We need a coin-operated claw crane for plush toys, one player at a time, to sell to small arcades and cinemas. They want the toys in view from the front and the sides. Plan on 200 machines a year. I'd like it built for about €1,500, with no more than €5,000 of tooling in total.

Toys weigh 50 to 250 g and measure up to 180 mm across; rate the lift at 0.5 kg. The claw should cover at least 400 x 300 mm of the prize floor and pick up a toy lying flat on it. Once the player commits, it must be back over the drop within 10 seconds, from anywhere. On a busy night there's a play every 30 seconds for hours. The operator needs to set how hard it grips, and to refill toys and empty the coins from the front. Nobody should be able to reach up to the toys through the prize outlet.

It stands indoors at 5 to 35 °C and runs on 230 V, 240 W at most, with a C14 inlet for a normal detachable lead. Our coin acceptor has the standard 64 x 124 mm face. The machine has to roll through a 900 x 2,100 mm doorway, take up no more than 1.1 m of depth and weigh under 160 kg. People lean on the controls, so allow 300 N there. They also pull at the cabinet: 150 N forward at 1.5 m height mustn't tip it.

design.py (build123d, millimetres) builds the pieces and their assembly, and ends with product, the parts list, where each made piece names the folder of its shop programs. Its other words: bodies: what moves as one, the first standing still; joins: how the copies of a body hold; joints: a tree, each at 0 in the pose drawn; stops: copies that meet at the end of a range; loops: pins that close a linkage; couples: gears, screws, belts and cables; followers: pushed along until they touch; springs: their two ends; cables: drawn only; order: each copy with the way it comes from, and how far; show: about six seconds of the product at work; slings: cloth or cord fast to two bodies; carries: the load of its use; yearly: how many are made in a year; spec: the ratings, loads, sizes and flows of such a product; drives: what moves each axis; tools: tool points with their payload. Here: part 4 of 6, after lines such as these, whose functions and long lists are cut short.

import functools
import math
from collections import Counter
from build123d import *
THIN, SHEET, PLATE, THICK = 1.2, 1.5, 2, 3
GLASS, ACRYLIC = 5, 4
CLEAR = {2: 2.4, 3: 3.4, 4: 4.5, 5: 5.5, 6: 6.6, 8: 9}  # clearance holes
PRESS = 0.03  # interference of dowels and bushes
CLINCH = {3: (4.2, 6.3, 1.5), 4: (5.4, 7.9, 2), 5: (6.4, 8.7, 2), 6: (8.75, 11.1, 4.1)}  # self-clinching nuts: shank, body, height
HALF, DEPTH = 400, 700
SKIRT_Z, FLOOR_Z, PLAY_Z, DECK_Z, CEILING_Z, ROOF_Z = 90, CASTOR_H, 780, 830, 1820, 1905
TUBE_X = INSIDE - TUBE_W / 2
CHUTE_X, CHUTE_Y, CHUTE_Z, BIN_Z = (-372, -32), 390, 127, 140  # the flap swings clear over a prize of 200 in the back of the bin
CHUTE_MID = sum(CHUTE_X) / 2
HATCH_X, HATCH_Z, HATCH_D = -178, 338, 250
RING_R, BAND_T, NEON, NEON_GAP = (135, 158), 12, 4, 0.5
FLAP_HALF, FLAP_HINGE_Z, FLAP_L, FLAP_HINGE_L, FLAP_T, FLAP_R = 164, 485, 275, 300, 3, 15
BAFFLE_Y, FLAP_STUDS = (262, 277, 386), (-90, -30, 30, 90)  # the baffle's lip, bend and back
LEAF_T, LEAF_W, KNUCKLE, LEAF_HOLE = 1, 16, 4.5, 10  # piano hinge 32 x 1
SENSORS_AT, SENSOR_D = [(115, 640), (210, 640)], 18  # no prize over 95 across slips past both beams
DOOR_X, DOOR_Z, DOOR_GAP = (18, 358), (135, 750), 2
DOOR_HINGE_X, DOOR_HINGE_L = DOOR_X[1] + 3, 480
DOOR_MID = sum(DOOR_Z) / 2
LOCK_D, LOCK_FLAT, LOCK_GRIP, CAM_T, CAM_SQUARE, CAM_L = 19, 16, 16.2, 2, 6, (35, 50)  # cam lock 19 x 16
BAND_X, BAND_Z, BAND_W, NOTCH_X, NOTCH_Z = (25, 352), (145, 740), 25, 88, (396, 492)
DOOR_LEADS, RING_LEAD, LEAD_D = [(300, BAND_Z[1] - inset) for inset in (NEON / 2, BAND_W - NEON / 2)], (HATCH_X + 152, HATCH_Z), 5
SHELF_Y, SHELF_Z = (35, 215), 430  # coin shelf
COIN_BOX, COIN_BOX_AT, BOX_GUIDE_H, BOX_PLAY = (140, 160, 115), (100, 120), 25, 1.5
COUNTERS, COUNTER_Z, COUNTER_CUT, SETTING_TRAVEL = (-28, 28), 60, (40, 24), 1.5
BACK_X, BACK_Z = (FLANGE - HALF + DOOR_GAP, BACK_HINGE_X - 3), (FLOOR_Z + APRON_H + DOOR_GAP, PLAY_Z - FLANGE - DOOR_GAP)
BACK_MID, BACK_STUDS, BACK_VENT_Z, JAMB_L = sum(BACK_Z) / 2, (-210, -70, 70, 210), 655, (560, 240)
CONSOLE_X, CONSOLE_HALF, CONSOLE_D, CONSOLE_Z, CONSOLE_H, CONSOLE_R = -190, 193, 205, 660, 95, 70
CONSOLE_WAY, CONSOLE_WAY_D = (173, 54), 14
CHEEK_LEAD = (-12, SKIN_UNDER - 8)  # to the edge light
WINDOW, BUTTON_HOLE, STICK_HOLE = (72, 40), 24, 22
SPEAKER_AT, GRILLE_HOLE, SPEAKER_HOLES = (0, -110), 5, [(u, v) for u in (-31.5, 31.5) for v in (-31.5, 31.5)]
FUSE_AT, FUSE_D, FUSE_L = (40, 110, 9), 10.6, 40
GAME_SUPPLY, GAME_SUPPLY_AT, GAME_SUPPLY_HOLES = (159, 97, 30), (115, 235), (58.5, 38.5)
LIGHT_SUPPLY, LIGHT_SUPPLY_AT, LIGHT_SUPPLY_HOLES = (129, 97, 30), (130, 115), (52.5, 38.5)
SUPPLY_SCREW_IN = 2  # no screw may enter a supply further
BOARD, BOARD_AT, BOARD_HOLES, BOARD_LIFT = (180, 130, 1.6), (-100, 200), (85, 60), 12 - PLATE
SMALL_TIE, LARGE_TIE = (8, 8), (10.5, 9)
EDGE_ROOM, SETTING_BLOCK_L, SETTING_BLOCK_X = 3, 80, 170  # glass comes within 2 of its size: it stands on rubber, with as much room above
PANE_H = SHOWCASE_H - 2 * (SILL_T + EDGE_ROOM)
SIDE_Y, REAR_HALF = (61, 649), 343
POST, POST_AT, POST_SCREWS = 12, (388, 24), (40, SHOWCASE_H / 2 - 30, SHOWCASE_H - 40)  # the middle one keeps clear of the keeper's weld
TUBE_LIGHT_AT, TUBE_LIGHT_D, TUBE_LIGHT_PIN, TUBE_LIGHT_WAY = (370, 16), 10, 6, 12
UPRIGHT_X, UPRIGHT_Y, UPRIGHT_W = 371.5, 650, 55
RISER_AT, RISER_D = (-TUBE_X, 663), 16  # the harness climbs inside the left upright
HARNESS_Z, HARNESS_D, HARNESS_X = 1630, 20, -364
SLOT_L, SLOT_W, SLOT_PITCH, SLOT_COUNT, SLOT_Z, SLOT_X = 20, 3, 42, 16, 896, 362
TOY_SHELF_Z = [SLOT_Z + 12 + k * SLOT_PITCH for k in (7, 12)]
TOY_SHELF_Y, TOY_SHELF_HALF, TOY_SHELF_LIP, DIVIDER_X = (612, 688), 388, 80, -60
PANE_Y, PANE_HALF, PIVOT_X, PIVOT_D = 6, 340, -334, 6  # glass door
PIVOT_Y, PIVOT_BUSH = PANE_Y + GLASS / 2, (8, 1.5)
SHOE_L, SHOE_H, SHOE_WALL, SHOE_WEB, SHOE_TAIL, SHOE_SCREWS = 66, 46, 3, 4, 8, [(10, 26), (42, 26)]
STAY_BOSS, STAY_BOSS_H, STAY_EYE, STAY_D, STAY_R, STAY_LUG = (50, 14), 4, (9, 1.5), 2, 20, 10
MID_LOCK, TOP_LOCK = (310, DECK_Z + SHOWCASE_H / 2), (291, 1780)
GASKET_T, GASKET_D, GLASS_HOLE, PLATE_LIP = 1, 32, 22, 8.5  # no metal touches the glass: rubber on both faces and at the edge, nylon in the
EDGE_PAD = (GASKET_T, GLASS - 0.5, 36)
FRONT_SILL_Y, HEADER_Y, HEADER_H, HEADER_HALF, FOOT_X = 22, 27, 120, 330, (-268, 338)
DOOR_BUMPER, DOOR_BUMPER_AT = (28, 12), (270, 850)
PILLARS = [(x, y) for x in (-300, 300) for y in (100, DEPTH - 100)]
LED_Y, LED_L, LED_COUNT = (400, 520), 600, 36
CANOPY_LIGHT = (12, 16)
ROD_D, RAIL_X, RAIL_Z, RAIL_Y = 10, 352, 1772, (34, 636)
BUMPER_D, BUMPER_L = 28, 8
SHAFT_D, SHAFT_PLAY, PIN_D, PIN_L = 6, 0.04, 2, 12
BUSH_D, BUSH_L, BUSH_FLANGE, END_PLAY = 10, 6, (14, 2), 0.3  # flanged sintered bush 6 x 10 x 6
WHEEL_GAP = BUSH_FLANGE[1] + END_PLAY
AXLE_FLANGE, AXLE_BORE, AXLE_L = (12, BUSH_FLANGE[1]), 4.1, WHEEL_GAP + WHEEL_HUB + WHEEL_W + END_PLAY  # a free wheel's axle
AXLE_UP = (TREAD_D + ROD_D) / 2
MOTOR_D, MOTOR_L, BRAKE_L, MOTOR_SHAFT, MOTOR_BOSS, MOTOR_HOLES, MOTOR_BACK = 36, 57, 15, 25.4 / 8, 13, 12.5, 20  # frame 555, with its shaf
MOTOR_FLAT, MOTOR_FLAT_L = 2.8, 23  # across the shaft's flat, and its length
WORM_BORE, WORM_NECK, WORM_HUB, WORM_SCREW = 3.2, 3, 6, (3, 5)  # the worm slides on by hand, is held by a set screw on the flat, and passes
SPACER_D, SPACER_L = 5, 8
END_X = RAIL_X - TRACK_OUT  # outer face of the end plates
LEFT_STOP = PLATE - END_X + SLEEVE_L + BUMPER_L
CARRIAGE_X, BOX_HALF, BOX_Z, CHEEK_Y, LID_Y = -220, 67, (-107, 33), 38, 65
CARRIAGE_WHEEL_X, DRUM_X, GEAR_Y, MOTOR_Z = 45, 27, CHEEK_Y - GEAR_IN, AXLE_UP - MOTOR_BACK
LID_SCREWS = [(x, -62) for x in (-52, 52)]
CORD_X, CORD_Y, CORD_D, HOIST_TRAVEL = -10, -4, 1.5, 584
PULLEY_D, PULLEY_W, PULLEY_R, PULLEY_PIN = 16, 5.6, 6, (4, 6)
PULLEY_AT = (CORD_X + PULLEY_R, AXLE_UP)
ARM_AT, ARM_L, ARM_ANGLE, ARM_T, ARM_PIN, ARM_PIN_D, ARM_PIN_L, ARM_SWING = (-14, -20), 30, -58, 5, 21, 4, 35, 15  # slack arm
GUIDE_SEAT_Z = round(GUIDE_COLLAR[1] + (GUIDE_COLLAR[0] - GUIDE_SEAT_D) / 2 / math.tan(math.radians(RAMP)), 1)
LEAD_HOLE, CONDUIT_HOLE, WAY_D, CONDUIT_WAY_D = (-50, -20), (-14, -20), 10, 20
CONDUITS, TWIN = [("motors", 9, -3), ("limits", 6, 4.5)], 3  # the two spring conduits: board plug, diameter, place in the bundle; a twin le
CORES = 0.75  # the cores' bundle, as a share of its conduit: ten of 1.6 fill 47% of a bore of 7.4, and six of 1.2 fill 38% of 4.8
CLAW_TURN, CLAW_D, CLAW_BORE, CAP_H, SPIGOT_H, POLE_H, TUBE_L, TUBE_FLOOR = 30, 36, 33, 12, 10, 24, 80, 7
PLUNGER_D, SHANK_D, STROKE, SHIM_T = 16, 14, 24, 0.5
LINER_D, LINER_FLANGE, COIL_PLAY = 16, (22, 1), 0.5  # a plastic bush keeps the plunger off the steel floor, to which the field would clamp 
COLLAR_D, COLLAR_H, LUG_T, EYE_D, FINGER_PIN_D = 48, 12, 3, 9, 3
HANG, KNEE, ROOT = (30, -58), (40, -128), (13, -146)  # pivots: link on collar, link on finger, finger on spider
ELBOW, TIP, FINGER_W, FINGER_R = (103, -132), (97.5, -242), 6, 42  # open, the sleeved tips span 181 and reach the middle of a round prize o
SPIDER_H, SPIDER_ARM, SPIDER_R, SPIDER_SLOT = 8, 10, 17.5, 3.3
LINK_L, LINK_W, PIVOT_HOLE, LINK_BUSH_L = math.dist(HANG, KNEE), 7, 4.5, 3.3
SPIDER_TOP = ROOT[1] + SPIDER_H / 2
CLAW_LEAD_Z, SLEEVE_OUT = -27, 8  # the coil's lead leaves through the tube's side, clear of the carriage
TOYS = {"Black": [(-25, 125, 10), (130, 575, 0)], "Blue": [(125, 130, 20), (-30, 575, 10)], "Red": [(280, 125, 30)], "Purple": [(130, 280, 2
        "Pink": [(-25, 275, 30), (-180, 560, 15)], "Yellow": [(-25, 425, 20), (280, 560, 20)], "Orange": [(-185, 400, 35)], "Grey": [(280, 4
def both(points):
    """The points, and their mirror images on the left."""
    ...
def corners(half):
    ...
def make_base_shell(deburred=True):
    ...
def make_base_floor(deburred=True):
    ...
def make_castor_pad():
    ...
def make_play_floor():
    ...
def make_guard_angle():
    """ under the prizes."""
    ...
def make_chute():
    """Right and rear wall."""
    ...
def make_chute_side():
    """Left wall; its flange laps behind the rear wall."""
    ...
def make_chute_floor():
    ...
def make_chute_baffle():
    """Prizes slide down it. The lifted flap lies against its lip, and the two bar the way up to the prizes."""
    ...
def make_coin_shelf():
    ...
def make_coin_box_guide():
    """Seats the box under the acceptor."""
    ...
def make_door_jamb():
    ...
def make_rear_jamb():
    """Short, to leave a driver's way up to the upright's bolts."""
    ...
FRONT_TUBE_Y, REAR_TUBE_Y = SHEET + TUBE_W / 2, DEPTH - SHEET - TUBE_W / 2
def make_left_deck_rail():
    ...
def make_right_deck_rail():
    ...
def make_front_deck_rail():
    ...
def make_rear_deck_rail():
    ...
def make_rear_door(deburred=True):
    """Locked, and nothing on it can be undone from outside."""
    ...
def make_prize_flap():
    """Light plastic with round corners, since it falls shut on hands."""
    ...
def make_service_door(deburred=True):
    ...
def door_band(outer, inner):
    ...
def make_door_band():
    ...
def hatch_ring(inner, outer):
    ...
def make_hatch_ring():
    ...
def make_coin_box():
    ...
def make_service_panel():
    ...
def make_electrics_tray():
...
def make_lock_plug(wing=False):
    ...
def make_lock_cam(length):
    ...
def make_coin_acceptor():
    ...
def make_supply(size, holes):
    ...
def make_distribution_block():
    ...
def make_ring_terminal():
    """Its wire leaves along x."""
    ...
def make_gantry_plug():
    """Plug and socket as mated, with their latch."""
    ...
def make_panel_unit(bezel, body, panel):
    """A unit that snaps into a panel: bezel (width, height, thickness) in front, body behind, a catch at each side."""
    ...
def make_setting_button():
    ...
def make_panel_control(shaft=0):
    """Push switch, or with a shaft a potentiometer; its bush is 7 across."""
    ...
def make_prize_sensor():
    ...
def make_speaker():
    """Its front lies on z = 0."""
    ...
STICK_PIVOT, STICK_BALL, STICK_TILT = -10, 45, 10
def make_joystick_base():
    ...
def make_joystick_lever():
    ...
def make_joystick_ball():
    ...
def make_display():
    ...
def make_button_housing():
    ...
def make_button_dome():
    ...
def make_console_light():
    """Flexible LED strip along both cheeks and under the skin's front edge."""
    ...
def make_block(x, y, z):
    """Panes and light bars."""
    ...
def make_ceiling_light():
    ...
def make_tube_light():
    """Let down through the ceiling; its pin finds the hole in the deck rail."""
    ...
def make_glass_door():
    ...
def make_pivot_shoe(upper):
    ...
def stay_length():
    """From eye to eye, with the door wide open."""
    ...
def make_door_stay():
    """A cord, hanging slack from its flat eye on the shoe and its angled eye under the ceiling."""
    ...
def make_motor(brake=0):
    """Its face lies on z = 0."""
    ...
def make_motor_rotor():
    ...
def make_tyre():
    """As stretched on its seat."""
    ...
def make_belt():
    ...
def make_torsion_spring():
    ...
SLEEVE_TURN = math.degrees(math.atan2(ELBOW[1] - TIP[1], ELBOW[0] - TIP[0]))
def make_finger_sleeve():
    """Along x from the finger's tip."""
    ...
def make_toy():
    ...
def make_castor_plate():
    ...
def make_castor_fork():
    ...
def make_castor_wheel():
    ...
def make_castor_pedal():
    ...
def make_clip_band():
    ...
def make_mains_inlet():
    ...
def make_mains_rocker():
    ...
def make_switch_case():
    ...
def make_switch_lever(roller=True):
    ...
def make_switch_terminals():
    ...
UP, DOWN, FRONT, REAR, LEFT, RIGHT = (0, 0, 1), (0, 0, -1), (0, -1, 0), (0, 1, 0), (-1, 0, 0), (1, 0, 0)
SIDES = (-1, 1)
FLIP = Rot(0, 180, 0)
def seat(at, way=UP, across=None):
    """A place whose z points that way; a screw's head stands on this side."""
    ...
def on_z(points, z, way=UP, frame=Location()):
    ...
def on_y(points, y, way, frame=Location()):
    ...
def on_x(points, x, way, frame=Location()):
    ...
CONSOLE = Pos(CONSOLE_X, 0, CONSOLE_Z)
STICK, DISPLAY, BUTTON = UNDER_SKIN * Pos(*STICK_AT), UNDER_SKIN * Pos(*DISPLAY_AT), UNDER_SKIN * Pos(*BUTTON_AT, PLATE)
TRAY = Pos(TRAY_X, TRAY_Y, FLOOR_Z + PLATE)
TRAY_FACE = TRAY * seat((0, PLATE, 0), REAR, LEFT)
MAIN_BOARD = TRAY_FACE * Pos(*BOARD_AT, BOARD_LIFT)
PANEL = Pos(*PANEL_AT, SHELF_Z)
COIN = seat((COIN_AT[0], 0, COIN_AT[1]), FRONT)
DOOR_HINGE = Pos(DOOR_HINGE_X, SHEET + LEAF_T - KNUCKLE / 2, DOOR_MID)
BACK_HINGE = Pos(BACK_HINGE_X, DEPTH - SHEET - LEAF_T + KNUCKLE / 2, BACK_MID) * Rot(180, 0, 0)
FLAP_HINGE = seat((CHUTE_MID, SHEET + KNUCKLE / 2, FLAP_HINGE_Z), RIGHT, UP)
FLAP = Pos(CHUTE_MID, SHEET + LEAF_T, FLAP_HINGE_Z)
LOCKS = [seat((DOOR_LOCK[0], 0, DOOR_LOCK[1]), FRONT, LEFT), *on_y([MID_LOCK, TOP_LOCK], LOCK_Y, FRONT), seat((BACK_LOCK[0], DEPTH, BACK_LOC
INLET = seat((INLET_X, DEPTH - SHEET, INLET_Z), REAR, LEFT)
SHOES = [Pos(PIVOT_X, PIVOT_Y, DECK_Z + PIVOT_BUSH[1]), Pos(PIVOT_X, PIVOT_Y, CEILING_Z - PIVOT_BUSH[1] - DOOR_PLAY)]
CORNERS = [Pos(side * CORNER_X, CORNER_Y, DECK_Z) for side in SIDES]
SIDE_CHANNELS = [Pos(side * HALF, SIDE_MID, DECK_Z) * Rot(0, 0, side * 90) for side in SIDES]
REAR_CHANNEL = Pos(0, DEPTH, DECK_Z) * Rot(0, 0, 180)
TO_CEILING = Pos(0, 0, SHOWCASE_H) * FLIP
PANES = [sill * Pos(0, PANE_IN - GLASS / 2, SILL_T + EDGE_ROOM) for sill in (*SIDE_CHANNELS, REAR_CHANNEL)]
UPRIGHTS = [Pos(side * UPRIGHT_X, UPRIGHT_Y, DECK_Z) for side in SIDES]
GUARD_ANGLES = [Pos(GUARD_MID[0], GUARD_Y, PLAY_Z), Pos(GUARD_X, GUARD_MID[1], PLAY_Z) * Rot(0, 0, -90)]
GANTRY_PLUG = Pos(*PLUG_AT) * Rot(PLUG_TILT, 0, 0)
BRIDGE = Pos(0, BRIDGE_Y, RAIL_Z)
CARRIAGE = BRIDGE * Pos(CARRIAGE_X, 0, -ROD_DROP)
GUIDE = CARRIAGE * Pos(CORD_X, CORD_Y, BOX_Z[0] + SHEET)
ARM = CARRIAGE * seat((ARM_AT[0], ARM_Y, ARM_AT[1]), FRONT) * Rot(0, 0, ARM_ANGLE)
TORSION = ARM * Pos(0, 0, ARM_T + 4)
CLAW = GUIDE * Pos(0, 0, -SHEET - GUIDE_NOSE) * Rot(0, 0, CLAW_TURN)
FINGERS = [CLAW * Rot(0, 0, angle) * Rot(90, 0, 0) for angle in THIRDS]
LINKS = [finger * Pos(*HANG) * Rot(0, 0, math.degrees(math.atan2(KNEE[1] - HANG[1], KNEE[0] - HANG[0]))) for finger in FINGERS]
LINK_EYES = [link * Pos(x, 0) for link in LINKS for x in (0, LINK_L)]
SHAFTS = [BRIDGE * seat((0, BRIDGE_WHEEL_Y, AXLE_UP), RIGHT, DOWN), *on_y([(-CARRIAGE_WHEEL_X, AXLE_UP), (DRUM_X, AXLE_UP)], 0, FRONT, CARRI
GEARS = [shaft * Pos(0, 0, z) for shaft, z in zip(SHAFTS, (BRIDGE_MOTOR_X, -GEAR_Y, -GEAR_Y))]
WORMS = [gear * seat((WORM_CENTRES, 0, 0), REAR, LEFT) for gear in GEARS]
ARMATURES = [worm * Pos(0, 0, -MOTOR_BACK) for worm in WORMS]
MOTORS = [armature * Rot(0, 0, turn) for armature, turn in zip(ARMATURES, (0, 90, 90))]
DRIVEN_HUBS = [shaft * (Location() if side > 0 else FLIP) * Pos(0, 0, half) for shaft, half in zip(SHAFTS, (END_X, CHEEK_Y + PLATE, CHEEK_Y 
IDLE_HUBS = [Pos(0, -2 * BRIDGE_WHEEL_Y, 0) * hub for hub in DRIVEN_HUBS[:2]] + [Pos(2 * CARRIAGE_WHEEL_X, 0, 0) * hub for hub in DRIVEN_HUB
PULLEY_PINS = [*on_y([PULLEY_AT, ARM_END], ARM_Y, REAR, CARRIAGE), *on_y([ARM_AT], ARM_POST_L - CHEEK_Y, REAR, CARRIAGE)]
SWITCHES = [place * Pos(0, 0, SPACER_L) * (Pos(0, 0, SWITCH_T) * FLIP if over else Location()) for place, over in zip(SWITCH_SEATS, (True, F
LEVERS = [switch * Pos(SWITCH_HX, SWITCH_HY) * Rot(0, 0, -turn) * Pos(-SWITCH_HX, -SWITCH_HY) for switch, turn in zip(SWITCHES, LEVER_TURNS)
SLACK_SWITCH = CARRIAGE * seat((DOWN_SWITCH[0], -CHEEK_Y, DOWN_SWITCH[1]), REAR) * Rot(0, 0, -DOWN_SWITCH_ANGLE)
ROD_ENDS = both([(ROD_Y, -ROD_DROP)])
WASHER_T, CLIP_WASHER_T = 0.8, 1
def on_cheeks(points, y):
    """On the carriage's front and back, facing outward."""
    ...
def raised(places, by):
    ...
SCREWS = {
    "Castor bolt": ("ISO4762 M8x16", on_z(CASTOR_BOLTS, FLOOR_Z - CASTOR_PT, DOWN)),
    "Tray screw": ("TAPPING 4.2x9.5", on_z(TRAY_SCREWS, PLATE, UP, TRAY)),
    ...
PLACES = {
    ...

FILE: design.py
    "Lead bush": on_y([RING_LEAD, *DOOR_LEADS], SHEET, REAR) + on_x([CHEEK_LEAD], CONSOLE_HALF - SHEET, LEFT, CONSOLE) + on_z(CEILING_WAYS, CEILING_Z + PLATE) + on_y([CANOPY_LEAD], THIN, REAR),
    "Riser bush": on_z([RISER_AT], PLAY_Z - SHEET, DOWN) + on_z([RISER_AT], DECK_Z) + on_z([RISER_AT], CEILING_Z + PLATE),
    "Shelf bracket": [Pos(side * SLOT_X, UPRIGHT_Y, z) for z in TOY_SHELF_Z for side in SIDES],
    "Rail hanger": [Pos(side * RAIL_X, y, CEILING_Z) * Rot(0, 0, turn) for y, turn in ((RAIL_Y[0] - THICK, 0), (RAIL_Y[1] + THICK, 180)) for side in SIDES],

    "Bumper": on_y(both([(RAIL_X, RAIL_Z)]), RAIL_Y[0] + BUMPER_L, FRONT) + on_y(both([(RAIL_X, RAIL_Z)]), RAIL_Y[1] - BUMPER_L, REAR)
              + on_x(ROD_ENDS, LEFT_STOP, LEFT, BRIDGE) + on_x(ROD_ENDS, END_X - PLATE - BUMPER_L, RIGHT, BRIDGE),
    "Shaft bush": DRIVEN_HUBS,
    "Wheel": [hub * Pos(0, 0, WHEEL_GAP) for hub in DRIVEN_HUBS[:4] + IDLE_HUBS],
    "Wheel axle": IDLE_HUBS,
    "Wheel washer": raised(IDLE_HUBS, AXLE_L),
    "Wheel nut": [hub * Pos(0, 0, -PLATE) * FLIP for hub in IDLE_HUBS],
    "Cross pin": [shaft * seat((0, 0, z), way) for shaft, (half, pins), way in zip(SHAFTS, (BRIDGE_SHAFT, CARRIAGE_AXLE, DRUM_SHAFT), (RIGHT, LEFT, LEFT)) for z in pins],
    "Worm screw, thread lock": [worm * seat((MOTOR_SHAFT / 2 - MOTOR_FLAT - WORM_SCREW[1], 0, WORM_SCREW_Z), LEFT) for worm in WORMS],
    "Pulley bolt": PULLEY_PINS,
    "Pulley": [pin * Pos(0, 0, PULLEY_PIN[1] / 2) for pin in PULLEY_PINS[:2]],
    "Lid standoff": on_cheeks(LID_SCREWS, CHEEK_Y + PLATE),
    "Collar screw, thread lock": [CLAW * Rot(0, 0, angle + 60) * seat((COLLAR_D / 2, 0, HANG[1]), RIGHT) for angle in THIRDS],
    "Finger pin": [finger * Pos(*ROOT, -SPIDER_ARM / 2) for finger in FINGERS],
    "Finger sleeve": [finger * Pos(*TIP) * Rot(0, 0, SLEEVE_TURN) for finger in FINGERS],
    "Claw link": [link * Pos(0, 0, side * (LINK_BUSH_L + SHEET) / 2) for link in LINKS for side in SIDES],
    "Link bush": LINK_EYES,
    "Link nut": [eye * Pos(0, 0, -LINK_BUSH_L / 2 - SHEET) * FLIP for eye in LINK_EYES],
    **{f"{colour} toy": [Pos(x, y, PLAY_Z) * Rot(0, 0, turn) for x, y, turn in spots] for colour, spots in TOYS.items()},
}


def placed(piece, places):
    """A copy at each place; a name stands for its places in the table."""
    return [place * piece for place in (PLACES[places] if isinstance(places, str) else places)]


def screws(name):
    return placed(make_screw(SCREWS[name][0]), name)


if __name__ == "__main__":
    assembly = Compound(children=[
        Location() * make_base_shell(),  # Base shell-1
        Pos(0, 0, FLOOR_Z) * make_base_floor(),  # Base floor-1
        *placed(make_castor_pad(), "Castor pad"),  # Castor pad
        Pos(0, 0, PLAY_Z) * make_play_floor(),  # Play floor-1
        *placed(make_guard_angle(), GUARD_ANGLES),  # Guard angle
        Pos(0, 0, CHUTE_Z) * make_chute(),  # Chute-1
        Pos(0, 0, CHUTE_Z) * make_chute_side(),  # Chute side-1
        Pos(0, 0, BIN_Z) * make_chute_floor(),  # Chute floor-1
        Pos(CHUTE_MID, 0, FLAP_HINGE_Z + LEAF_T + FLAP_T - KNUCKLE / 2) * make_chute_baffle(),  # Chute baffle-1
        Pos(0, 0, SHELF_Z) * make_coin_shelf(),  # Coin shelf-1
        Pos(*COIN_BOX_AT, SHELF_Z) * make_coin_box_guide(),  # Coin box guide-1
        Pos(DOOR_X[0], 0, DOOR_MID) * make_door_jamb(),  # Door jamb-1
        Pos(BACK_X[0], DEPTH, BACK_MID) * Rot(180, 0, 0) * make_rear_jamb(),  # Rear jamb-1
        Pos(-TUBE_X, 0, PLAY_Z) * make_left_deck_rail(),  # Left deck rail-1
        Pos(TUBE_X, 0, PLAY_Z) * make_right_deck_rail(),  # Right deck rail-1
        Pos(0, FRONT_TUBE_Y, PLAY_Z) * make_front_deck_rail(),  # Front deck rail-1
        Pos(0, REAR_TUBE_Y, PLAY_Z) * make_rear_deck_rail(),  # Rear deck rail-1
        Pos(0, DEPTH, 0) * make_rear_door(),  # Rear door-1
        BACK_HINGE * make_hinge_leaf(DOOR_HINGE_L, 1),  # Rear hinge fixed leaf-1
        BACK_HINGE * make_hinge_leaf(DOOR_HINGE_L, -1, BACK_STUDS, CLEAR[4]),  # Rear hinge moving leaf-1
        *placed(make_weld_nut(), "Weld nut"),  # Weld nut
        *placed(make_castor_plate(), "Castor"),  # Castor plate
        *placed(make_castor_fork(), "Castor"),  # Castor fork
        *placed(make_castor_wheel(), "Castor"),  # Castor wheel
        *placed(make_castor_pedal(), "Castor"),  # Castor pedal
        *screws("Castor bolt"),  # Castor bolt
        FLAP_HINGE * make_hinge_leaf(FLAP_HINGE_L, 1),  # Flap hinge fixed leaf-1
        FLAP_HINGE * make_hinge_leaf(FLAP_HINGE_L, -1, FLAP_STUDS),  # Flap hinge moving leaf-1
        FLAP * make_prize_flap(),  # Prize flap-1
        *placed(make_ring(4, 0, 12), "Hinge stud"),  # Hinge stud
        *placed(make_ring(9, 4.3, WASHER_T), "Flap washer"),  # Flap washer
        *placed(make_nut(4, nylon=True), "Hinge nut"),  # Hinge nut
        seat((HATCH_X, 0, HATCH_Z), REAR) * make_hatch_edging(),  # Hatch edging-1
        Pos(HATCH_X, 0, HATCH_Z) * make_hatch_ring(),  # Hatch ring-1
        Pos(HATCH_X, 0, HATCH_Z) * hatch_ring(RING_R[1], RING_R[1] + NEON),  # Outer hatch light-1
        Pos(HATCH_X, 0, HATCH_Z) * hatch_ring(RING_R[0] - NEON, RING_R[0]),  # Inner hatch light-1
        *placed(make_prize_sensor(), "Prize sensor"),  # Prize sensor
        *placed(make_hex_nut(24, SENSOR_D, 4), "Sensor nut"),  # Sensor nut
        DOOR_HINGE * make_hinge_leaf(DOOR_HINGE_L, 1),  # Door hinge fixed leaf-1
        DOOR_HINGE * make_hinge_leaf(DOOR_HINGE_L, -1),  # Door hinge moving leaf-1
        Location() * make_service_door(),  # Service door-1
        Location() * make_door_band(),  # Door band-1
        Location() * door_band(0, NEON),  # Outer door light-1
        Location() * door_band(BAND_W - NEON, BAND_W),  # Inner door light-1
        *placed(make_lock_barrel(), LOCKS),  # Lock barrel
        *placed(make_hex_nut(22, LOCK_D, 3), "Lock nut"),  # Lock nut
        LOCKS[0] * make_lock_plug(),  # Service lock plug-1
        LOCKS[1] * make_lock_plug(),  # Mid lock plug-1
        LOCKS[2] * make_lock_plug(wing=True),  # Top lock plug-1
        LOCKS[3] * make_lock_plug(),  # Rear lock plug-1
        *placed(make_lock_cam(CAM_L[0]), LOCKS[:2] + LOCKS[3:]),  # Short lock cam
        LOCKS[2] * Rot(0, 0, 90) * make_lock_cam(CAM_L[1]),  # Long lock cam-1
        *screws("Cam screw, thread lock"),  # Cam screw, thread lock
        COIN * make_coin_acceptor(),  # Coin acceptor-1
        *screws("Coin acceptor screw"),  # Coin acceptor screw
        *placed(make_nut(4, nylon=True), "Coin acceptor nut"),  # Coin acceptor nut
        Pos(*COIN_BOX_AT, SHELF_Z) * make_coin_box(),  # Coin box-1
        PANEL * make_service_panel(),  # Service panel-1
        *screws("Service panel screw"),  # Service panel screw
        *placed(make_panel_control(), "Setting switch"),  # Setting switch
        *placed(make_setting_button(), "Setting switch"),  # Setting button
        PLACES["Control nut"][2] * make_panel_control(16),  # Volume potentiometer-1
        *placed(make_hex_nut(10, 7, 2), "Control nut"),  # Control nut
        *placed(make_panel_unit((45, 29, 3), (COUNTER_CUT[0] - 0.2, COUNTER_CUT[1] - 0.2, 48), SHEET), "Counter"),  # Counter
        TRAY * make_electrics_tray(),  # Electrics tray-1
        *screws("Tray screw"),  # Tray screw
        TRAY_FACE * Pos(*GAME_SUPPLY_AT) * make_supply(GAME_SUPPLY, GAME_SUPPLY_HOLES),  # Game power supply-1
        TRAY_FACE * Pos(*LIGHT_SUPPLY_AT) * make_supply(LIGHT_SUPPLY, LIGHT_SUPPLY_HOLES),  # Light power supply-1
        *screws("Supply screw"),  # Supply screw
        *placed(make_ring(CLINCH[3][0], 3, BOARD_LIFT + PLATE), "Board standoff"),  # Board standoff
        MAIN_BOARD * make_main_board(),  # Main board-1
        *screws("Board screw"),  # Board screw
        INLET * make_mains_inlet(),  # Mains inlet-1
        INLET * make_mains_rocker(),  # Mains switch rocker-1
        *placed(make_ring(4, 0, 12), "Earth stud"),  # Earth stud
        *placed(make_ring_terminal(), "Earth terminal"),  # Earth terminal
        *placed(make_nut(4), "Earth nut"),  # Earth nut
        *placed(make_distribution_block(), "Distribution block"),  # Distribution block
        *placed(make_clinch_nut(3), "Strip nut"),  # Strip nut
        TRAY_FACE * seat(FUSE_AT, REAR) * make_ring(FUSE_D, 0, FUSE_L),  # Light fuse-1
        *placed(make_tie_mount(*SMALL_TIE), "Small cable tie"),  # Small cable tie
        *placed(make_tie_mount(*LARGE_TIE), "Large cable tie"),  # Large cable tie
        *screws("Strip screw"),  # Strip screw
        *placed(make_clip_band(), "Cable clip"),  # Cable clip
        *placed(make_ring(10, 5.3, CLIP_WASHER_T), "Clip washer"),  # Clip washer
        *screws("Clip screw"),  # Clip screw
        *placed(make_nut(5, nylon=True), "Clip nut"),  # Clip nut
        *placed(make_flanged(LEAD_D + 0.8, SHEET, (LEAD_D + 2, 1), TWIN + 0.1), "Lead bush"),  # Lead bush
        *placed(make_flanged(RISER_D + 0.4, 2 * SHEET, (RISER_D + 3, 1.5), RISER_D - 2), "Riser bush"),  # Riser bush
        GANTRY_PLUG * make_gantry_plug(),  # Gantry plug-1
        CONSOLE * make_console_tray(),  # Console tray-1
        CONSOLE * Pos(-CONSOLE_HALF, 0) * make_left_console_cheek(),  # Left console cheek-1
        CONSOLE * Pos(CONSOLE_HALF, 0) * make_right_console_cheek(),  # Right console cheek-1
        CONSOLE * make_console_skin(),  # Console skin-1
        CONSOLE * make_console_light(),  # Console light-1
        *placed(make_clinch_nut(5), "Console nut"),  # Console nut
        *screws("Console bolt"),  # Console bolt
        *screws("Skin screw"),  # Skin screw
        CONSOLE * seat((CONSOLE_WAY[0], SHEET, CONSOLE_WAY[1]), FRONT) * make_grommet(CONSOLE_WAY_D, 2 * SHEET),  # Console grommet-1
        *placed(make_weld_stud(3, 8), "Skin stud"),  # Skin stud
        *placed(make_nut(3, nylon=True), "Stud nut"),  # Stud nut
        STICK * make_joystick_base(),  # Joystick base-1
        STICK * make_joystick_lever(),  # Joystick lever-1
        STICK * Pos(0, 0, STICK_BALL) * make_joystick_ball(),  # Joystick ball-1
        STICK * make_ring(46, 18, 2, PLATE),  # Joystick bezel-1
        DISPLAY * make_display(),  # Display-1
        BUTTON * make_button_housing(),  # Button housing-1
        BUTTON * make_button_dome(),  # Button dome-1
        BUTTON * make_ring(34, BUTTON_HOLE, 6, -PLATE - 6),  # Button nut-1
        CONSOLE * Pos(*SPEAKER_AT, SHEET) * make_speaker(),  # Speaker-1
        *screws("Speaker screw"),  # Speaker screw
        *placed(make_nut(3, nylon=True), "Speaker nut"),  # Speaker nut
        Pos(0, 0, PLAY_Z) * make_chute_guard(),  # Chute guard-1
        *screws("Guard screw"),  # Guard screw
        *placed(make_nut(4, nylon=True), "Guard nut"),  # Guard nut
        *placed(make_ring(9, 4.3, WASHER_T), "Acrylic washer"),  # Acrylic washer
        Pos(0, 0, DECK_Z) * make_front_sill(),  # Front sill-1
        *placed(make_side_channel(), SIDE_CHANNELS),  # Side sill
        REAR_CHANNEL * make_rear_channel(),  # Rear sill-1
        *screws("Sill screw"),  # Sill screw
        *placed(make_side_channel(), [sill * TO_CEILING for sill in SIDE_CHANNELS]),  # Side band
        REAR_CHANNEL * TO_CEILING * make_rear_channel(),  # Rear band-1
        *screws("Band screw"),  # Band screw
        *placed(make_block(SETTING_BLOCK_L, GLASS, EDGE_ROOM), "Setting block"),  # Setting block
        *placed(make_block(SIDE_Y[1] - SIDE_Y[0] - 2, GLASS, PANE_H), PANES[:2]),  # Side pane
        PANES[2] * make_block(2 * REAR_HALF - 2, GLASS, PANE_H),  # Rear pane-1
        *placed(make_corner_post(), on_z(both([POST_AT]), DECK_Z)),  # Corner post
        CORNERS[0] * make_left_corner_profile(),  # Left corner profile-1
        CORNERS[1] * make_right_corner_profile(),  # Right corner profile-1
        *placed(make_corner_cap(), [CORNERS[0] * TO_CEILING, CORNERS[1]]),  # Corner cap
        *placed(make_mirrored_corner_cap(), [CORNERS[0], CORNERS[1] * TO_CEILING]),  # Mirrored corner cap
        *screws("Corner screw"),  # Corner screw
        *placed(make_tube_light(), on_z(both([TUBE_LIGHT_AT]), DECK_Z)),  # Corner light
        *placed(make_flanged(TUBE_LIGHT_WAY + 0.4, PLATE, (TUBE_LIGHT_WAY + 3, 1.5), TUBE_LIGHT_D - 0.3), "Light bush"),  # Light bush
        Pos(0, 0, MID_LOCK[1]) * make_lock_keeper(),  # Lock keeper-1
        UPRIGHTS[0] * make_left_upright(),  # Left upright-1
        UPRIGHTS[1] * make_right_upright(),  # Right upright-1
        *placed(make_upright_back(), [UPRIGHTS[0] * TO_CEILING, UPRIGHTS[1]]),  # Upright back
        *placed(make_clinch_nut(6), "Upright nut"),  # Upright nut
        *screws("Deck bolt"),  # Deck bolt
        *screws("Ceiling bolt"),  # Ceiling bolt
        seat((HARNESS_X, UPRIGHT_Y + SHEET, HARNESS_Z), FRONT) * make_grommet(HARNESS_D, SHEET, [(CORES * d, aside) for name, d, aside in CONDUITS]),  # Harness grommet-1
        *placed(make_shelf_bracket(), "Shelf bracket"),  # Shelf bracket
        *placed(make_toy_shelf(), [Pos(0, TOY_SHELF_Y[0], z) for z in TOY_SHELF_Z]),  # Toy shelf
        *screws("Shelf screw"),  # Shelf screw
        *placed(make_nut(4, nylon=True), "Shelf nut"),  # Shelf nut
        *placed(make_shelf_divider(), [Pos(DIVIDER_X, TOY_SHELF_Y[0], z) for z in TOY_SHELF_Z]),  # Shelf divider
        Pos(0, PANE_Y, 0) * make_glass_door(),  # Glass door-1
        SHOES[0] * make_pivot_shoe(False),  # Lower pivot shoe-1
        SHOES[1] * make_pivot_shoe(True),  # Upper pivot shoe-1
        *placed(make_set_screw(5, 4), "Shoe screw"),  # Shoe screw
        *placed(make_flanged(PIVOT_BUSH[0] + PRESS, 5, (12, PIVOT_BUSH[1]), PIVOT_D), "Pivot bush"),  # Pivot bush
        *placed(make_block(*DOOR_BUMPER, FRONT_SILL_Y - PANE_Y - GLASS), "Door bumper"),  # Door bumper
        Pos(*STAY_AT) * make_door_stay(),  # Door stay-1
        *screws("Stay screw, thread lock"),  # Stay screw, thread lock
        *placed(make_clinch_nut(4), "Stay nut"),  # Stay nut
        LOCKS[1] * Pos(0, 0, -SHEET) * make_mid_lock_plate(),  # Mid lock plate-1
        LOCKS[2] * Pos(0, 0, -SHEET) * make_top_lock_plate(),  # Top lock plate-1
        *placed(make_ring(GASKET_D, LOCK_D, GASKET_T), "Lock gasket"),  # Lock gasket
        *placed(make_ring(GLASS_HOLE - 0.2, LOCK_D + 0.2, GLASS), "Lock sleeve"),  # Lock sleeve
        *placed(make_ring(GASKET_D, LOCK_D + 0.2, SHEET), "Lock washer"),  # Lock washer
        *placed(make_block(*EDGE_PAD), "Edge pad"),  # Edge pad
        Pos(0, 0, CEILING_Z) * make_ceiling(),  # Ceiling-1
        Pos(0, 0, CEILING_Z) * make_header(),  # Header-1
        *screws("Front screw"),  # Front screw
        *placed(make_ceiling_light(), [Pos(0, y, CEILING_Z) for y in LED_Y]),  # Ceiling light
        *placed(make_canopy_pillar(), on_z(PILLARS, CEILING_Z + PLATE)),  # Canopy pillar
        *screws("Pillar screw"),  # Pillar screw
        Pos(0, 0, CEILING_Z) * make_canopy(),  # Canopy-1
        Pos(0, -CANOPY_LIGHT[0] / 2, ROOF_Z - CANOPY_LIGHT[1]) * make_block(2 * HALF, *CANOPY_LIGHT),  # Canopy light-1
        *placed(make_rail_hanger(), "Rail hanger"),  # Rail hanger
        *screws("Hanger screw"),  # Hanger screw
        *placed(make_nut(5, nylon=True), "Hanger nut"),  # Hanger nut
        *placed(make_rail(), on_y(both([(RAIL_X, RAIL_Z)]), RAIL_Y[0], REAR)),  # Rail
        *screws("Rail screw, thread lock"),  # Rail screw, thread lock
        *placed(make_ring(BUMPER_D, ROD_D - 0.3, BUMPER_L), "Bumper"),  # Bumper
        BRIDGE * Pos(-END_X, 0) * make_left_bridge_plate(),  # Left bridge plate-1
        BRIDGE * Pos(END_X, 0) * make_right_bridge_plate(),  # Right bridge plate-1
        *placed(make_retaining_plate(), "Retaining plate"),  # Retaining plate
        *screws("Retainer screw, thread lock"),  # Retainer screw, thread lock
        *placed(make_clinch_nut(3), "Retainer nut"),  # Retainer nut
        *placed(make_bridge_rod(), on_x(ROD_ENDS, PLATE - END_X, RIGHT, BRIDGE)),  # Bridge rod
        *placed(make_stop_sleeve(), on_x(ROD_ENDS, PLATE - END_X, RIGHT, BRIDGE)),  # Stop sleeve
        *screws("Rod screw, thread lock"),  # Rod screw, thread lock
        BRIDGE * Pos(PLATE - END_X, 0) * make_bridge_motor_mount(),  # Bridge motor mount-1
        *screws("Mount screw, thread lock"),  # Mount screw, thread lock
        *placed(make_clinch_nut(3), "Mount nut"),  # Mount nut
        *placed(make_motor(), MOTORS[:2]),  # Travel motor
        *placed(make_motor_rotor(), ARMATURES[:2]),  # Travel motor rotor
        MOTORS[2] * make_motor(BRAKE_L),  # Hoist motor-1
        ARMATURES[2] * make_motor_rotor(),  # Hoist motor rotor-1
        *screws("Motor screw, thread lock"),  # Motor screw, thread lock
        *placed(make_worm(), WORMS),  # Worm
        *placed(make_set_screw(*WORM_SCREW), "Worm screw, thread lock"),  # Worm screw, thread lock
        *placed(make_worm_gear(), GEARS),  # Worm gear
        SHAFTS[0] * make_bridge_shaft(),  # Bridge shaft-1
        SHAFTS[1] * make_carriage_axle(),  # Carriage axle-1
        SHAFTS[2] * make_drum_shaft(),  # Drum shaft-1
        *placed(make_flanged(BUSH_D + PRESS, BUSH_L - BUSH_FLANGE[1], BUSH_FLANGE, SHAFT_D), "Shaft bush"),  # Shaft bush
        *placed(make_ring(PIN_D, 1.2, PIN_L, -PIN_L / 2), "Cross pin"),  # Cross pin
        *placed(make_wheel(), "Wheel"),  # Wheel
        *placed(make_tyre(), "Wheel"),  # Tyre
        *placed(make_wheel_axle(), "Wheel axle"),  # Wheel axle
        *screws("Wheel screw"),  # Wheel screw
        *placed(make_ring(9, 4.3, WASHER_T), "Wheel washer"),  # Wheel washer
        *placed(make_nut(4, nylon=True), "Wheel nut"),  # Wheel nut
        *placed(make_belt(), on_x([(0, AXLE_UP)], -BRIDGE_SHAFT[1][2], LEFT, BRIDGE) + on_x([(0, AXLE_UP)], BRIDGE_SHAFT[1][2], RIGHT, BRIDGE)),  # Belt
        *placed(make_switch_case(), SWITCHES),  # Limit switch
        *placed(make_switch_lever(), LEVERS),  # Limit switch lever
        *placed(make_switch_terminals(), SWITCHES),  # Limit switch terminals
        *screws("Switch screw, thread lock"),  # Switch screw, thread lock
        *placed(make_ring(SPACER_D, 2.2, SPACER_L), "Switch spacer"),  # Switch spacer
        *placed(make_switch_dog(), "Switch dog"),  # Switch dog
        *screws("Dog screw, thread lock"),  # Dog screw, thread lock
        SLACK_SWITCH * make_switch_case(),  # Slack switch-1
        SLACK_SWITCH * make_switch_lever(roller=False),  # Slack switch lever-1
        SLACK_SWITCH * make_switch_terminals(),  # Slack switch terminals-1
        *screws("Slack switch screw, thread lock"),  # Slack switch screw, thread lock
        *placed(make_nut(2), "Switch nut"),  # Switch nut
        CARRIAGE * Pos(0, -CHEEK_Y) * make_front_carriage_plate(),  # Front carriage plate-1
        CARRIAGE * Pos(0, CHEEK_Y) * make_rear_carriage_plate(),  # Rear carriage plate-1
        CARRIAGE * Pos(0, 0, MOTOR_Z) * make_motor_deck(),  # Motor deck-1
        CARRIAGE * make_carriage_belly(),  # Carriage belly-1
        CARRIAGE * seat((SHEET - BOX_HALF, *CONDUIT_HOLE), LEFT) * make_grommet(CONDUIT_WAY_D, SHEET, [conduit[1:] for conduit in CONDUITS]),  # Carriage grommet-1
        CARRIAGE * Pos(*LEAD_HOLE, BOX_Z[0]) * make_grommet(WAY_D, SHEET, [(TWIN, 0)]),  # Claw lead grommet-1
        *screws("Carriage screw, thread lock"),  # Carriage screw, thread lock
        *placed(make_clinch_nut(3), "Deck nut"),  # Deck nut
        *placed(make_clinch_nut(3), "Belly nut"),  # Belly nut
        *placed(make_clinch_nut(3), "Lid nut"),  # Lid nut
        *placed(make_lid_standoff(), "Lid standoff"),  # Lid standoff
        *placed(make_carriage_lid(), [CARRIAGE * Rot(0, 0, turn) * Pos(0, -LID_Y) for turn in (0, 180)]),  # Carriage lid
        *screws("Lid screw"),  # Lid screw
        SHAFTS[2] * Pos(0, 0, -CORD_Y) * make_drum(),  # Drum-1
        CARRIAGE * seat((PULLEY_AT[0], -CHEEK_Y, PULLEY_AT[1]), REAR) * make_pulley_post(),  # Pulley post-1
        CARRIAGE * seat((ARM_AT[0], -CHEEK_Y, ARM_AT[1]), REAR) * make_arm_post(),  # Arm post-1
        *screws("Post screw, thread lock"),  # Post screw, thread lock
        *placed(make_shoulder_screw(*PULLEY_PIN, 3, 7, (7, 3)), "Pulley bolt"),  # Pulley bolt
        *placed(make_pulley(), "Pulley"),  # Pulley
        ARM * make_slack_arm(),  # Slack arm-1
        ARM * Pos(ARM_PIN, 0) * make_ring(ARM_PIN_D, 0, ARM_PIN_L),  # Arm dowel-1
        TORSION * make_torsion_spring(),  # Arm spring-1
        GUIDE * make_top_guide(),  # Top guide-1
        GUIDE * Pos(0, 0, GUIDE_SEAT_Z) * make_guide_spring(),  # Guide spring-1
        GUIDE * make_guide_bracket(),  # Guide bracket-1
        *screws("Guide screw, thread lock"),  # Guide screw, thread lock
        *placed(make_clinch_nut(3), "Guide nut"),  # Guide nut
        CLAW * make_claw_cap(),  # Claw cap-1
        CLAW * make_claw_tube(),  # Claw tube-1
        *screws("Cap screw, thread lock"),  # Cap screw, thread lock
        CLAW * Pos(0, 0, TUBE_END_Z + TUBE_FLOOR) * make_flanged(LINER_D + PRESS, TUBE_FLOOR, LINER_FLANGE, SHANK_D + 0.04),  # Plunger bush-1
        CLAW * make_ring(CLAW_BORE - 0.4, PLUNGER_D + 0.2, -CAP_H - SPIGOT_H - COIL_PLAY - LINER_TOP, LINER_TOP),  # Claw coil-1

        CLAW * seat((-CLAW_BORE / 2, 0, CLAW_LEAD_Z), LEFT) * make_ring(LEAD_D + 0.4, TWIN + 0.05, SLEEVE_OUT),  # Claw lead sleeve-1
        CLAW * make_plunger(),  # Plunger-1
        CLAW * Pos(0, 0, PLUNGER_TOP) * make_plunger_shim(),  # Plunger shim-1
        CLAW * Pos(0, 0, SPIDER_TOP + SHEET) * make_claw_spring(),  # Claw spring-1
        CLAW * make_ring(19, SHANK_D + 0.2, SHEET, SPIDER_TOP),  # Spring washer-1
        CLAW * Pos(0, 0, HANG[1]) * make_claw_collar(),  # Claw collar-1
        *placed(make_set_screw(4, 6), "Collar screw, thread lock"),  # Collar screw, thread lock
        CLAW * Pos(0, 0, ROOT[1]) * make_claw_spider(),  # Claw spider-1
        *screws("Spider screw, thread lock"),  # Spider screw, thread lock
        *placed(make_finger(), FINGERS),  # Finger
        *placed(make_ring(FINGER_PIN_D, 0, SPIDER_ARM), "Finger pin"),  # Finger pin
        *placed(make_finger_sleeve(), "Finger sleeve"),  # Finger sleeve
        *placed(make_claw_link(), "Claw link"),  # Claw link
        *placed(make_link_bush(), "Link bush"),  # Link bush
        *screws("Link screw"),  # Link screw
        *placed(make_nut(3, nylon=True), "Link nut"),  # Link nut
        *placed(make_toy(), "Black toy"),  # Black toy
        *placed(make_toy(), "Blue toy"),  # Blue toy
        *placed(make_toy(), "Red toy"),  # Red toy
        *placed(make_toy(), "Purple toy"),  # Purple toy
        *placed(make_toy(), "Pale blue toy"),  # Pale blue toy
        *placed(make_toy(), "Pink toy"),  # Pink toy
        *placed(make_toy(), "Yellow toy"),  # Yellow toy
        *placed(make_toy(), "Orange toy"),  # Orange toy
        *placed(make_toy(), "Grey toy"),  # Grey toy
    ])


# ---------------------------------------------------------------- product
STEEL, BLACK, WHITE, AMBER, WARM = "steel DC01", "#121214 paint", "#e4ebf0 paint", "#c8801e paint", "#ffe070 plastic"
TURNED, ALUMINIUM, PROFILE, ACETAL = "free-cutting steel 11SMnPb30", "aluminium 6061-T6", "aluminium 6063-T6", "acetal (POM)"
MADE = {
    (STEEL, BLACK): ["Base shell", "Base floor", "Castor pad", "Chute", "Chute side", "Chute floor", "Chute baffle", "Coin shelf", "Coin box guide", "Door jamb", "Rear jamb", "Rear door", "Service door", "Console skin", "Header", "Canopy"],
    (STEEL, WHITE): ["Play floor", "Guard angle", "Left upright", "Right upright", "Upright back", "Ceiling", "Shelf bracket", "Front carriage plate", "Rear carriage plate", "Carriage belly"],
    (STEEL, "#e8d9ae paint"): ["Console tray", "Left console cheek", "Right console cheek"],
    (STEEL, AMBER): ["Corner cap", "Mirrored corner cap", "Front sill"],
    (STEEL, "zinc steel"): ["Coin box", "Service panel", "Electrics tray", "Rail hanger", "Left bridge plate", "Right bridge plate", "Retaining plate", "Bridge motor mount", "Motor deck", "Guide bracket"],
    (STEEL, "chrome"): ["Finger", "Claw link"],
    ("stainless steel 304", "stainless steel"): ["Mid lock plate", "Top lock plate"],
    ("mild steel S235", WHITE): ["Left deck rail", "Right deck rail", "Front deck rail", "Rear deck rail", "Corner post", "Lock keeper"],
    ("steel C45", "chrome"): ["Rail", "Bridge rod"],
    ("stainless steel 303", "stainless steel"): ["Bridge shaft", "Carriage axle", "Drum shaft", "Wheel axle"],
    (TURNED, "chrome"): ["Claw cap", "Claw tube", "Plunger"],
    (PROFILE, AMBER): ["Side sill"],
    (PROFILE, WHITE): ["Rear sill"],
    (ALUMINIUM, "aluminium"): ["Canopy pillar", "Switch dog", "Pulley post", "Arm post", "Slack arm", "Claw collar", "Claw spider"],
    (ACETAL, "white plastic"): ["Wheel", "Worm gear", "Drum", "Pulley", "Top guide", "Stop sleeve"],
    ("brass C360", "brass"): ["Worm", "Link bush"],
    ("brass C260", "brass"): ["Plunger shim"],
    ("spring steel", "steel"): ["Guide spring", "Claw spring"],
    ("acrylic", "clear"): ["Chute guard", "Toy shelf", "Shelf divider", "Left corner profile", "Right corner profile"],
    ("acrylic", "black plastic"): ["Hatch ring", "Door band"],
    ("ABS", "#26262a plastic"): ["Carriage lid", "Prize flap"],
    ("FR4", "green"): ["Main board"],
}
TOY_COLOURS = {"Black": "#1a1a1e", "Blue": "#3c78dc", "Red": "#e04848", "Purple": "#5a32b4", "Pale blue": "#9cb8dc", "Pink": "#f0789b", "Yellow": "#f5d732", "Orange": "#f5a546", "Grey": "#6e7278"}


def thread(d, pitch, z0, z1, male=False, at=(0, 0)):
    return {"male": male, "d": d, "pitch": pitch, "from": [*at, z0], "to": [*at, z1]}


def unit(name, material, finish, grams, *threads, **more):
    return {"bought": name, "material": material, "finish": finish, "grams": grams, **({"threads": list(threads)} if threads else {}), **more}


def neon(length, section, watts):
    return unit(f"flexible LED neon strip 12 V {watts} W, warm yellow, {section}, {length} long", "PVC", WARM, round(0.055 * length))


CASTOR = "swivel castor with brake, 75 x 25 PU, plate 77 x 67, 75 kg"
LOCK, PLUG_THREAD = "cam lock 19 x 16, keyed alike", thread(4, 0.7, 0.2 - LOCK_GRIP - CAM_T, 10 - LOCK_GRIP - CAM_T)
INLET_UNIT = "IEC appliance inlet with switch and fuse, C14, 10 A, snap-in, 2 mm"
TRAVEL_MOTOR = "brushed DC motor 555, 24 V 12 W, 3800 rpm, ball bearings, shaft 3.175 x 27 with a flat of 2.8, with suppression capacitors"
HOIST_MOTOR = TRAVEL_MOTOR + " and a brake of 0.03 N m, 24 V 4 W, on its own tags"
MOTOR_THREADS = [thread(3, 0.5, 0, -6, at=at) for at in both([(MOTOR_HOLES, 0)])]
SWITCH, SLACK_UNIT = (f"subminiature microswitch with lever, {roller}20 x 10, 5 A, solder" for roller in ("roller, ", ""))
FLAP_PIANO, DOOR_PIANO, BACK_PIANO = (f"piano hinge 32 x 1, {length} long, steel, weld-on{more}" for length, more in ((FLAP_HINGE_L, ", one leaf drilled"), (DOOR_HINGE_L, ""), (DOOR_HINGE_L, ", one leaf drilled")))
SETTING_UNIT, STICK_UNIT, BUTTON_UNIT = "panel push switch, momentary, with return spring, bush M7", "arcade joystick with four microswitches and centring spring", "arcade push button 60 with microswitch, return spring and LED 12 V"
SHOE_THREADS = [[{"male": False, "d": 5, "pitch": 0.8, "from": [x, GLASS / 2, way * z], "to": [x, GLASS / 2 + SHOE_WALL, way * z]} for x, z in SHOE_SCREWS] for way in (1, -1)]
STAY_THREAD = {"male": False, "d": 4, "pitch": 0.7, "from": [STAY_BOSS[0], GLASS / 2, -STAY_BOSS[1]], "to": [STAY_BOSS[0], GLASS / 2 + SHOE_WALL + STAY_BOSS_H, -STAY_BOSS[1]]}
BOUGHT = {
    **{name: {"bought": standard} for name, (standard, places) in SCREWS.items()},
    **{name: {"bought": standard} for name, standard in {
        **dict.fromkeys(("Stud nut", "Speaker nut", "Link nut"), "ISO10511 M3"), **dict.fromkeys(("Coin acceptor nut", "Guard nut", "Shelf nut", "Hinge nut", "Wheel nut"), "ISO10511 M4"),
        **dict.fromkeys(("Strip nut", "Mount nut", "Deck nut", "Belly nut", "Lid nut", "Guide nut", "Retainer nut"), "CLINCH M3"),
        "Clip nut": "ISO7040 M5", "Hanger nut": "ISO7040 M5", "Earth nut": "ISO4032 M4", "Switch nut": "ISO4032 M2", "Acrylic washer": "NYLON M4", "Clip washer": "ISO7089 M5",
        "Earth stud": "STUD M4x12", "Hinge stud": "STUD M4x12", "Stay nut": "CLINCH M4", "Console nut": "CLINCH M5", "Upright nut": "CLINCH M6", "Board standoff": "STANDOFF M3x12", "Shoe screw": "ISO4026 M5x4", "Collar screw, thread lock": "ISO4026 M4x6",
        "Worm screw, thread lock": "ISO4026 M3x5", "Wheel washer": "ISO7089 M4", "Flap washer": "ISO7089 M4", "Arm dowel": f"ISO2338 {ARM_PIN_D}x{ARM_PIN_L}", "Finger pin": f"ISO2338 {FINGER_PIN_D}x{SPIDER_ARM}"}.items()},
    "Weld nut": unit("hexagon weld nut M8, DIN 929", "mild steel S235", BLACK, 6, thread(8, 1.25, 0, 6.5)),
    "Skin stud": unit("weld stud M3 x 8, ISO 13918 PT, steel 4.8", "mild steel S235", "steel", 0.5, thread(3, 0.5, 1, 8, True)),
    "Earth terminal": unit("crimp ring terminal M4, 1 mm2, serrated", "copper", "tin", 0.6),
    "Distribution block": unit("two-pole distribution block, 16 push-in terminals a pole, 1.5 mm2, 10 A, with two fixing holes", "PA6", "white plastic", 22),
    "Light fuse": unit("in-line fuse holder 5 x 20, with a slow fuse of 6.3 A", "PA6", "black plastic", 6),
    "Small cable tie": unit("adhesive tie mount 19 x 19, with a cable tie 3.6 x 140", "PA6", "black plastic", 1.5, flexible=True),
    "Large cable tie": unit("adhesive tie mount 19 x 19, with a cable tie 3.6 x 200", "PA6", "black plastic", 1.5, flexible=True),
    "Hatch edging": unit("rubber edge trim, U 6 x 3, for sheet of 1.5, 785 long", "rubber", "black rubber", 12),
    "Cable clip": unit("nylon P-clip 15 mm, 12 wide, M5, black", "PA6", "black plastic", 1.57, flexible=True),
    "Gantry plug": unit("wire-to-wire connector, 16 ways, 5 A, keyed, with latch", "PA6", "white plastic", 18),
    "Castor plate": unit(CASTOR, "zinc steel", "zinc steel", 153),
    "Castor fork": unit(CASTOR, "zinc steel", "zinc steel", 232),
    "Castor pedal": unit(CASTOR, "zinc steel", "black paint", 39),
    "Castor wheel": unit(CASTOR, "rubber", "#303032 rubber", 87),
    **{f"Flap hinge {part} leaf": unit(FLAP_PIANO, "mild steel S235", BLACK, 56) for part in ("fixed", "moving")},
    **{f"Door hinge {part} leaf": unit(DOOR_PIANO, "mild steel S235", BLACK, 90) for part in ("fixed", "moving")},
    **{f"Rear hinge {part} leaf": unit(BACK_PIANO, "mild steel S235", BLACK, 90) for part in ("fixed", "moving")},
    "Outer hatch light": neon(1005, "4 x 12", 6), "Inner hatch light": neon(835, "4 x 12", 5), "Outer door light": neon(1950, "4 x 12", 11),
    "Inner door light": neon(1780, "4 x 12", 10), "Console light": neon(930, "8 x 13", 5),
    "Canopy light": unit("LED light bar 12 V 4 W, amber, 12 x 16 x 800", "acrylic", "#ffb43c plastic", 160),
    "Corner light": unit("LED light rod 12 V 4 W, white, 10 x 995, with an end pin", "PC", "#fffbe6 plastic", 70),
    "Ceiling light": unit("LED strip 12 V 4 W, cold white, in an adhesive profile 10 x 4 x 600", "aluminium", "#f4fbff plastic", 40),
    "Prize sensor": unit("diffuse photoelectric sensor M18, 5 V, NPN, range set to 300", "ABS", "#e0b020 plastic", 20, thread(SENSOR_D, 1, -7, 38, True)),
    "Sensor nut": unit("sensor nut M18 x 1", "PA6", "black plastic", 2, thread(SENSOR_D, 1, 0, 4)),
    "Lock barrel": unit(LOCK, "zinc die-cast", "chrome", 18, thread(LOCK_D, 1, 0, -16, True)),
    "Lock nut": unit("cam lock nut M19 x 1", "zinc steel", "zinc steel", 3, thread(LOCK_D, 1, 0, 3)),
    "Service lock plug": unit(LOCK, "zinc die-cast", "chrome", 16, PLUG_THREAD), "Mid lock plug": unit(LOCK, "zinc die-cast", "#3a3a3e paint", 16, PLUG_THREAD),
    "Top lock plug": unit(LOCK, "zinc die-cast", BLACK, 35, PLUG_THREAD), "Rear lock plug": unit(LOCK, "zinc die-cast", "chrome", 16, PLUG_THREAD),
    "Lock gasket": unit("rubber washer 19 x 32 x 1, EPDM", "rubber EPDM", "black rubber", 0.6), "Lock sleeve": unit("nylon sleeve 19.2 x 21.8 x 5", "PA6", "white plastic", 0.5),
    "Lock washer": unit("steel washer 19.2 x 32 x 1.5", "zinc steel", "zinc steel", 6), "Edge pad": unit("self-adhesive rubber strip 4.5 x 1, 36 long, EPDM", "rubber EPDM", "black rubber", 0.2),
    "Short lock cam": unit("cam lock tongue 35, square 6", "zinc steel", "zinc steel", 9), "Long lock cam": unit("cam lock tongue 50, square 6", "zinc steel", "zinc steel", 13),
    "Coin acceptor": unit("electronic coin acceptor 12 V 0.6 W, face 64 x 124", "zinc die-cast", "chrome", 320),
    "Setting switch": unit(SETTING_UNIT, "PA6", "black plastic", 4, thread(7, 0.75, -SHEET, 4.5, True)), "Setting button": unit(SETTING_UNIT, "PA6", "red plastic", 0.2),
    "Volume potentiometer": unit("potentiometer 10 k, bush M7, knurled shaft 6", "steel", "steel", 7, thread(7, 0.75, -SHEET, 4.5, True)),
    "Control nut": unit("panel nut M7 x 0.75", "zinc steel", "zinc steel", 0.7, thread(7, 0.75, 0, 2)),
    "Counter": unit("electromechanical counter 12 V 1.5 W, 7 digits, snap-in", "ABS", "black plastic", 45),
    "Game power supply": unit("enclosed power supply 48 V 150 W, 3.3 A, 159 x 97 x 30, with terminal cover", "aluminium", "aluminium", 480, *[thread(3, 0.5, 0, SUPPLY_SCREW_IN, at=at) for at in corners(GAME_SUPPLY_HOLES)]),
    "Light power supply": unit("enclosed power supply 12 V 100 W, 8.5 A, 129 x 97 x 30, with terminal cover", "aluminium", "aluminium", 340, *[thread(3, 0.5, 0, SUPPLY_SCREW_IN, at=at) for at in corners(LIGHT_SUPPLY_HOLES)]),
    "Mains inlet": unit(INLET_UNIT, "pa6", "black plastic", 27), "Mains switch rocker": unit(INLET_UNIT, "pc", "red plastic", 1.5),
    "Console grommet": unit("rubber grommet 14 x 11 x 3", "rubber", "black rubber", 1), "Harness grommet": unit("strain relief grommet, slit, hole 20, for cables of 6.75 and 4.5", "rubber", "black rubber", 2),
    "Carriage grommet": unit("strain relief grommet, slit, hole 20, for cables of 9 and 6", "rubber", "black rubber", 1.6), "Claw lead grommet": unit("strain relief grommet, slit, hole 10, for a cable of 3", "rubber", "black rubber", 0.4),
    "Lead bush": unit("ribbed push-in cable bush, hole 5, for a cable of 3", "rubber", "black rubber", 0.1), "Riser bush": unit("ribbed push-in cable bush 16 x 14", "rubber", "black rubber", 0.4),
    "Claw lead sleeve": unit("strain relief sleeve, hole 5, for a cable of 3", "rubber", "black rubber", 0.2), "Light bush": unit("ribbed push-in bush 12 x 9.7", "rubber", "black rubber", 0.3),
    "Joystick base": unit(STICK_UNIT, "PA6", "black plastic", 120), "Joystick lever": unit(STICK_UNIT, "steel", "chrome", 35, thread(6, 1, STICK_BALL - 18, STICK_BALL - 8, True)),
    "Joystick ball": unit("joystick ball top 38, M6", "ABS", "chrome", 30, thread(6, 1, -18, -5)),
    "Joystick bezel": unit("joystick dust washer 46 x 18 x 2, self-adhesive", "ABS", "chrome", 3),
    "Display": unit("LCD module 5 V 0.3 W, I2C, blue backlight, window 72 x 40", "FR4 and glass", "#4664ff plastic", 60),
    "Button housing": unit(BUTTON_UNIT, "PC", "#d8d8d8 plastic", 35, thread(BUTTON_HOLE, 2, 0, -30, True)), "Button dome": unit(BUTTON_UNIT, "PC", "#fffbe6 plastic", 10),
    "Button nut": unit("button nut M24 x 2", "PA6", "black plastic", 3, thread(BUTTON_HOLE, 2, -PLATE - 6, -PLATE)),
    "Speaker": unit("loudspeaker 8 ohm 10 W, square frame 78, front flange", "steel", "black paint", 200),
    "Side pane": unit("tempered glass 5 x 586 x 980", "glass", "clear", 7180), "Rear pane": unit("tempered glass, dark tinted, 5 x 684 x 980", "glass", "#1c2228 glass", 8380),
    "Setting block": unit("glazing setting block 5 x 3 x 80, EPDM, 85 Shore A", "rubber EPDM", "black rubber", 1.4),
    "Glass door": unit("tempered glass 5 x 680 x 975, polished and drilled", "glass", "clear", 8280),
    "Lower pivot shoe": unit("glass door pivot shoe, lower, steel pin 6, with pressure plate", "zinc die-cast", "#2a2c2e paint", 120, *SHOE_THREADS[0]),
    "Upper pivot shoe": unit("glass door pivot shoe, upper, steel pin 6, with pressure plate and a boss M4", "zinc die-cast", "#2a2c2e paint", 120, *SHOE_THREADS[1], STAY_THREAD),
    "Door stay": unit(f"lanyard of braided UHMWPE cord 2 x {stay_length():.0f}, 3 kN, with a flat and an angled steel eye for M4", "braided cord", "black fabric", 3),
    "Pivot bush": unit("flanged plain bush 6 x 8 x 6.5, flange 12 x 1.5", "PA6", "black plastic", 0.4),
    "Door bumper": unit("self-adhesive rubber bumper 28 x 12 x 11", "rubber", "black rubber", 4),
    "Bumper": unit("rubber bumper ring 28 x 9.7 x 8", "rubber", "#3c5ae6 rubber", 5),
    "Travel motor": unit(TRAVEL_MOTOR, "steel", "nickel", 150, *MOTOR_THREADS), "Travel motor rotor": unit(TRAVEL_MOTOR, "steel", "steel", 70),
    "Hoist motor": unit(HOIST_MOTOR, "steel", "nickel", 210, *MOTOR_THREADS), "Hoist motor rotor": unit(HOIST_MOTOR, "steel", "steel", 70),
    "Shaft bush": unit("flanged sintered bush 6 x 10 x 6, flange 14 x 2", "sintered bronze", "bronze", 3),
    "Cross pin": unit("slotted spring pin ISO 8752 2 x 12", "spring steel", "blackened steel", 0.2, flexible=True),
    "Pulley bolt": unit("shoulder screw 4 x 6, M3, thread lock", "alloy steel 12.9", "blackened steel", 2, thread(3, 0.5, 0, -7, True)),
    "Tyre": unit("O-ring 16 x 2, polyurethane, 90 Shore A", "polyurethane rubber", "black rubber", 0.2),
    "Belt": unit("round drive belt 3 mm, endless, 240 long", "polyurethane rubber", "black rubber", 2),
    "Limit switch": unit(SWITCH, "pbt", "black plastic", 1.3), "Limit switch lever": unit(SWITCH, "stainless steel 301", "stainless steel", 0.25),
    "Limit switch terminals": unit(SWITCH, "brass", "silver-plated", 0.28),
    "Slack switch": unit(SLACK_UNIT, "pbt", "black plastic", 1.3), "Slack switch lever": unit(SLACK_UNIT, "stainless steel 301", "stainless steel", 0.15),
    "Slack switch terminals": unit(SLACK_UNIT, "brass", "silver-plated", 0.28),
    "Switch spacer": unit("nylon spacer 2.2 x 5 x 8", "PA6", "white plastic", 0.15),
    "Lid standoff": unit("hexagon standoff M3 x 25, male-female", "brass", "brass", 5, thread(3, 0.5, 0, -6, True), thread(3, 0.5, 17, 25)),
    "Arm spring": unit("torsion spring 0.7 x 13, 6 coils, 38 N mm as fitted", "spring steel", "steel", 0.9, flexible=True),
    "Claw coil": unit("solenoid coil 48 V 72 W at 25% duty, 32 ohm, 2,300 turns, with thermal fuse, on a bobbin 32.6 x 16.2 x 61.5", "copper", "#d2aa3c plastic", 180),
    "Plunger bush": unit("flanged plain bush 14 x 16 x 8, flange 22, plastic", "PA6", "grey plastic", 0.8),
    "Spring washer": unit("plastic washer 14.2 x 19 x 1.5", "PA6", "white plastic", 0.2),
    "Finger sleeve": unit("rubber finger sleeve 6 x 3 x 40", "rubber", "#c8ccd0 rubber", 1),
    **{f"{colour} toy": unit("plush toy, 185 high", "fabric", f"{shade} fabric", 90, prop=True) for colour, shade in TOY_COLOURS.items()},
}
PIECES = {name: {"folder": name.lower().replace(" ", "_"), "material": material, "finish": finish} for (material, finish), names in MADE.items() for name in names}
PIECES["Side sill"]["inside"] = WHITE  # side sills and bands have one white coat, and a coloured film outside
PIECES |= {"Side band": {**PIECES["Side sill"], "finish": BLACK}, "Rear band": PIECES["Rear sill"], **BOUGHT}


def each(name, *numbers):
    """Copies by their numbers, or all that the table places."""
    return [f"{name}-{k}" for k in numbers or range(1, len(PLACES[name]) + 1)]


def one(*names):
    return [f"{name}-1" for name in names]


def point(frame, at=(0, 0, 0)):
    return [round(v, 3) for v in (frame * Pos(*at)).position]


def way(frame, direction=UP):
    return [round(b - a, 4) for a, b in zip(frame.position, (frame * Pos(*direction)).position)]


def join(kind, copies, *others):
    return [[copy, other, kind] for copy in ([copies] if isinstance(copies, str) else copies) for other in others]


def pairs(kind, copies, others):
    return [[copy, other, kind] for copy, other in zip(copies, others)]


def hinge(name, on, frame, at=(0, 0, 0), axis=UP, **more):
    return {"name": name, "type": "hinge", "on": on, "moves": name, "at": point(frame, at), "axis": way(frame, axis), **more}


def slide(name, on, frame, axis, limits, **more):
    return {**hinge(name, on, frame, axis=axis, range=limits, **more), "type": "slide"}


def stop(joint, at, *between):
    return {"joint": joint, "at": at, "between": list(between)}


def put(copies, direction=None, travel=100, **more):
    copies = [copies] if isinstance(copies, str) else copies
    return [{"put": copies, **({"from": list(direction), "travel": travel} if direction else {}), **more}]


def fit(name, *numbers, travel=30, back=False):
    """Steps that bring copies in along their own axes; those that come from one side share a step."""
    sides = {}
    for k in numbers or range(1, len(PLACES[name]) + 1):
        sides.setdefault(tuple(way(PLACES[name][k - 1], DOWN if back else UP)), []).append(f"{name}-{k}")
    return [step for side, copies in sides.items() for step in put(copies, side, travel)]


def group(name, steps, direction=None, travel=100, **more):
    return [{"group": name, "steps": steps}, *put("@" + name, direction, travel, **more)]
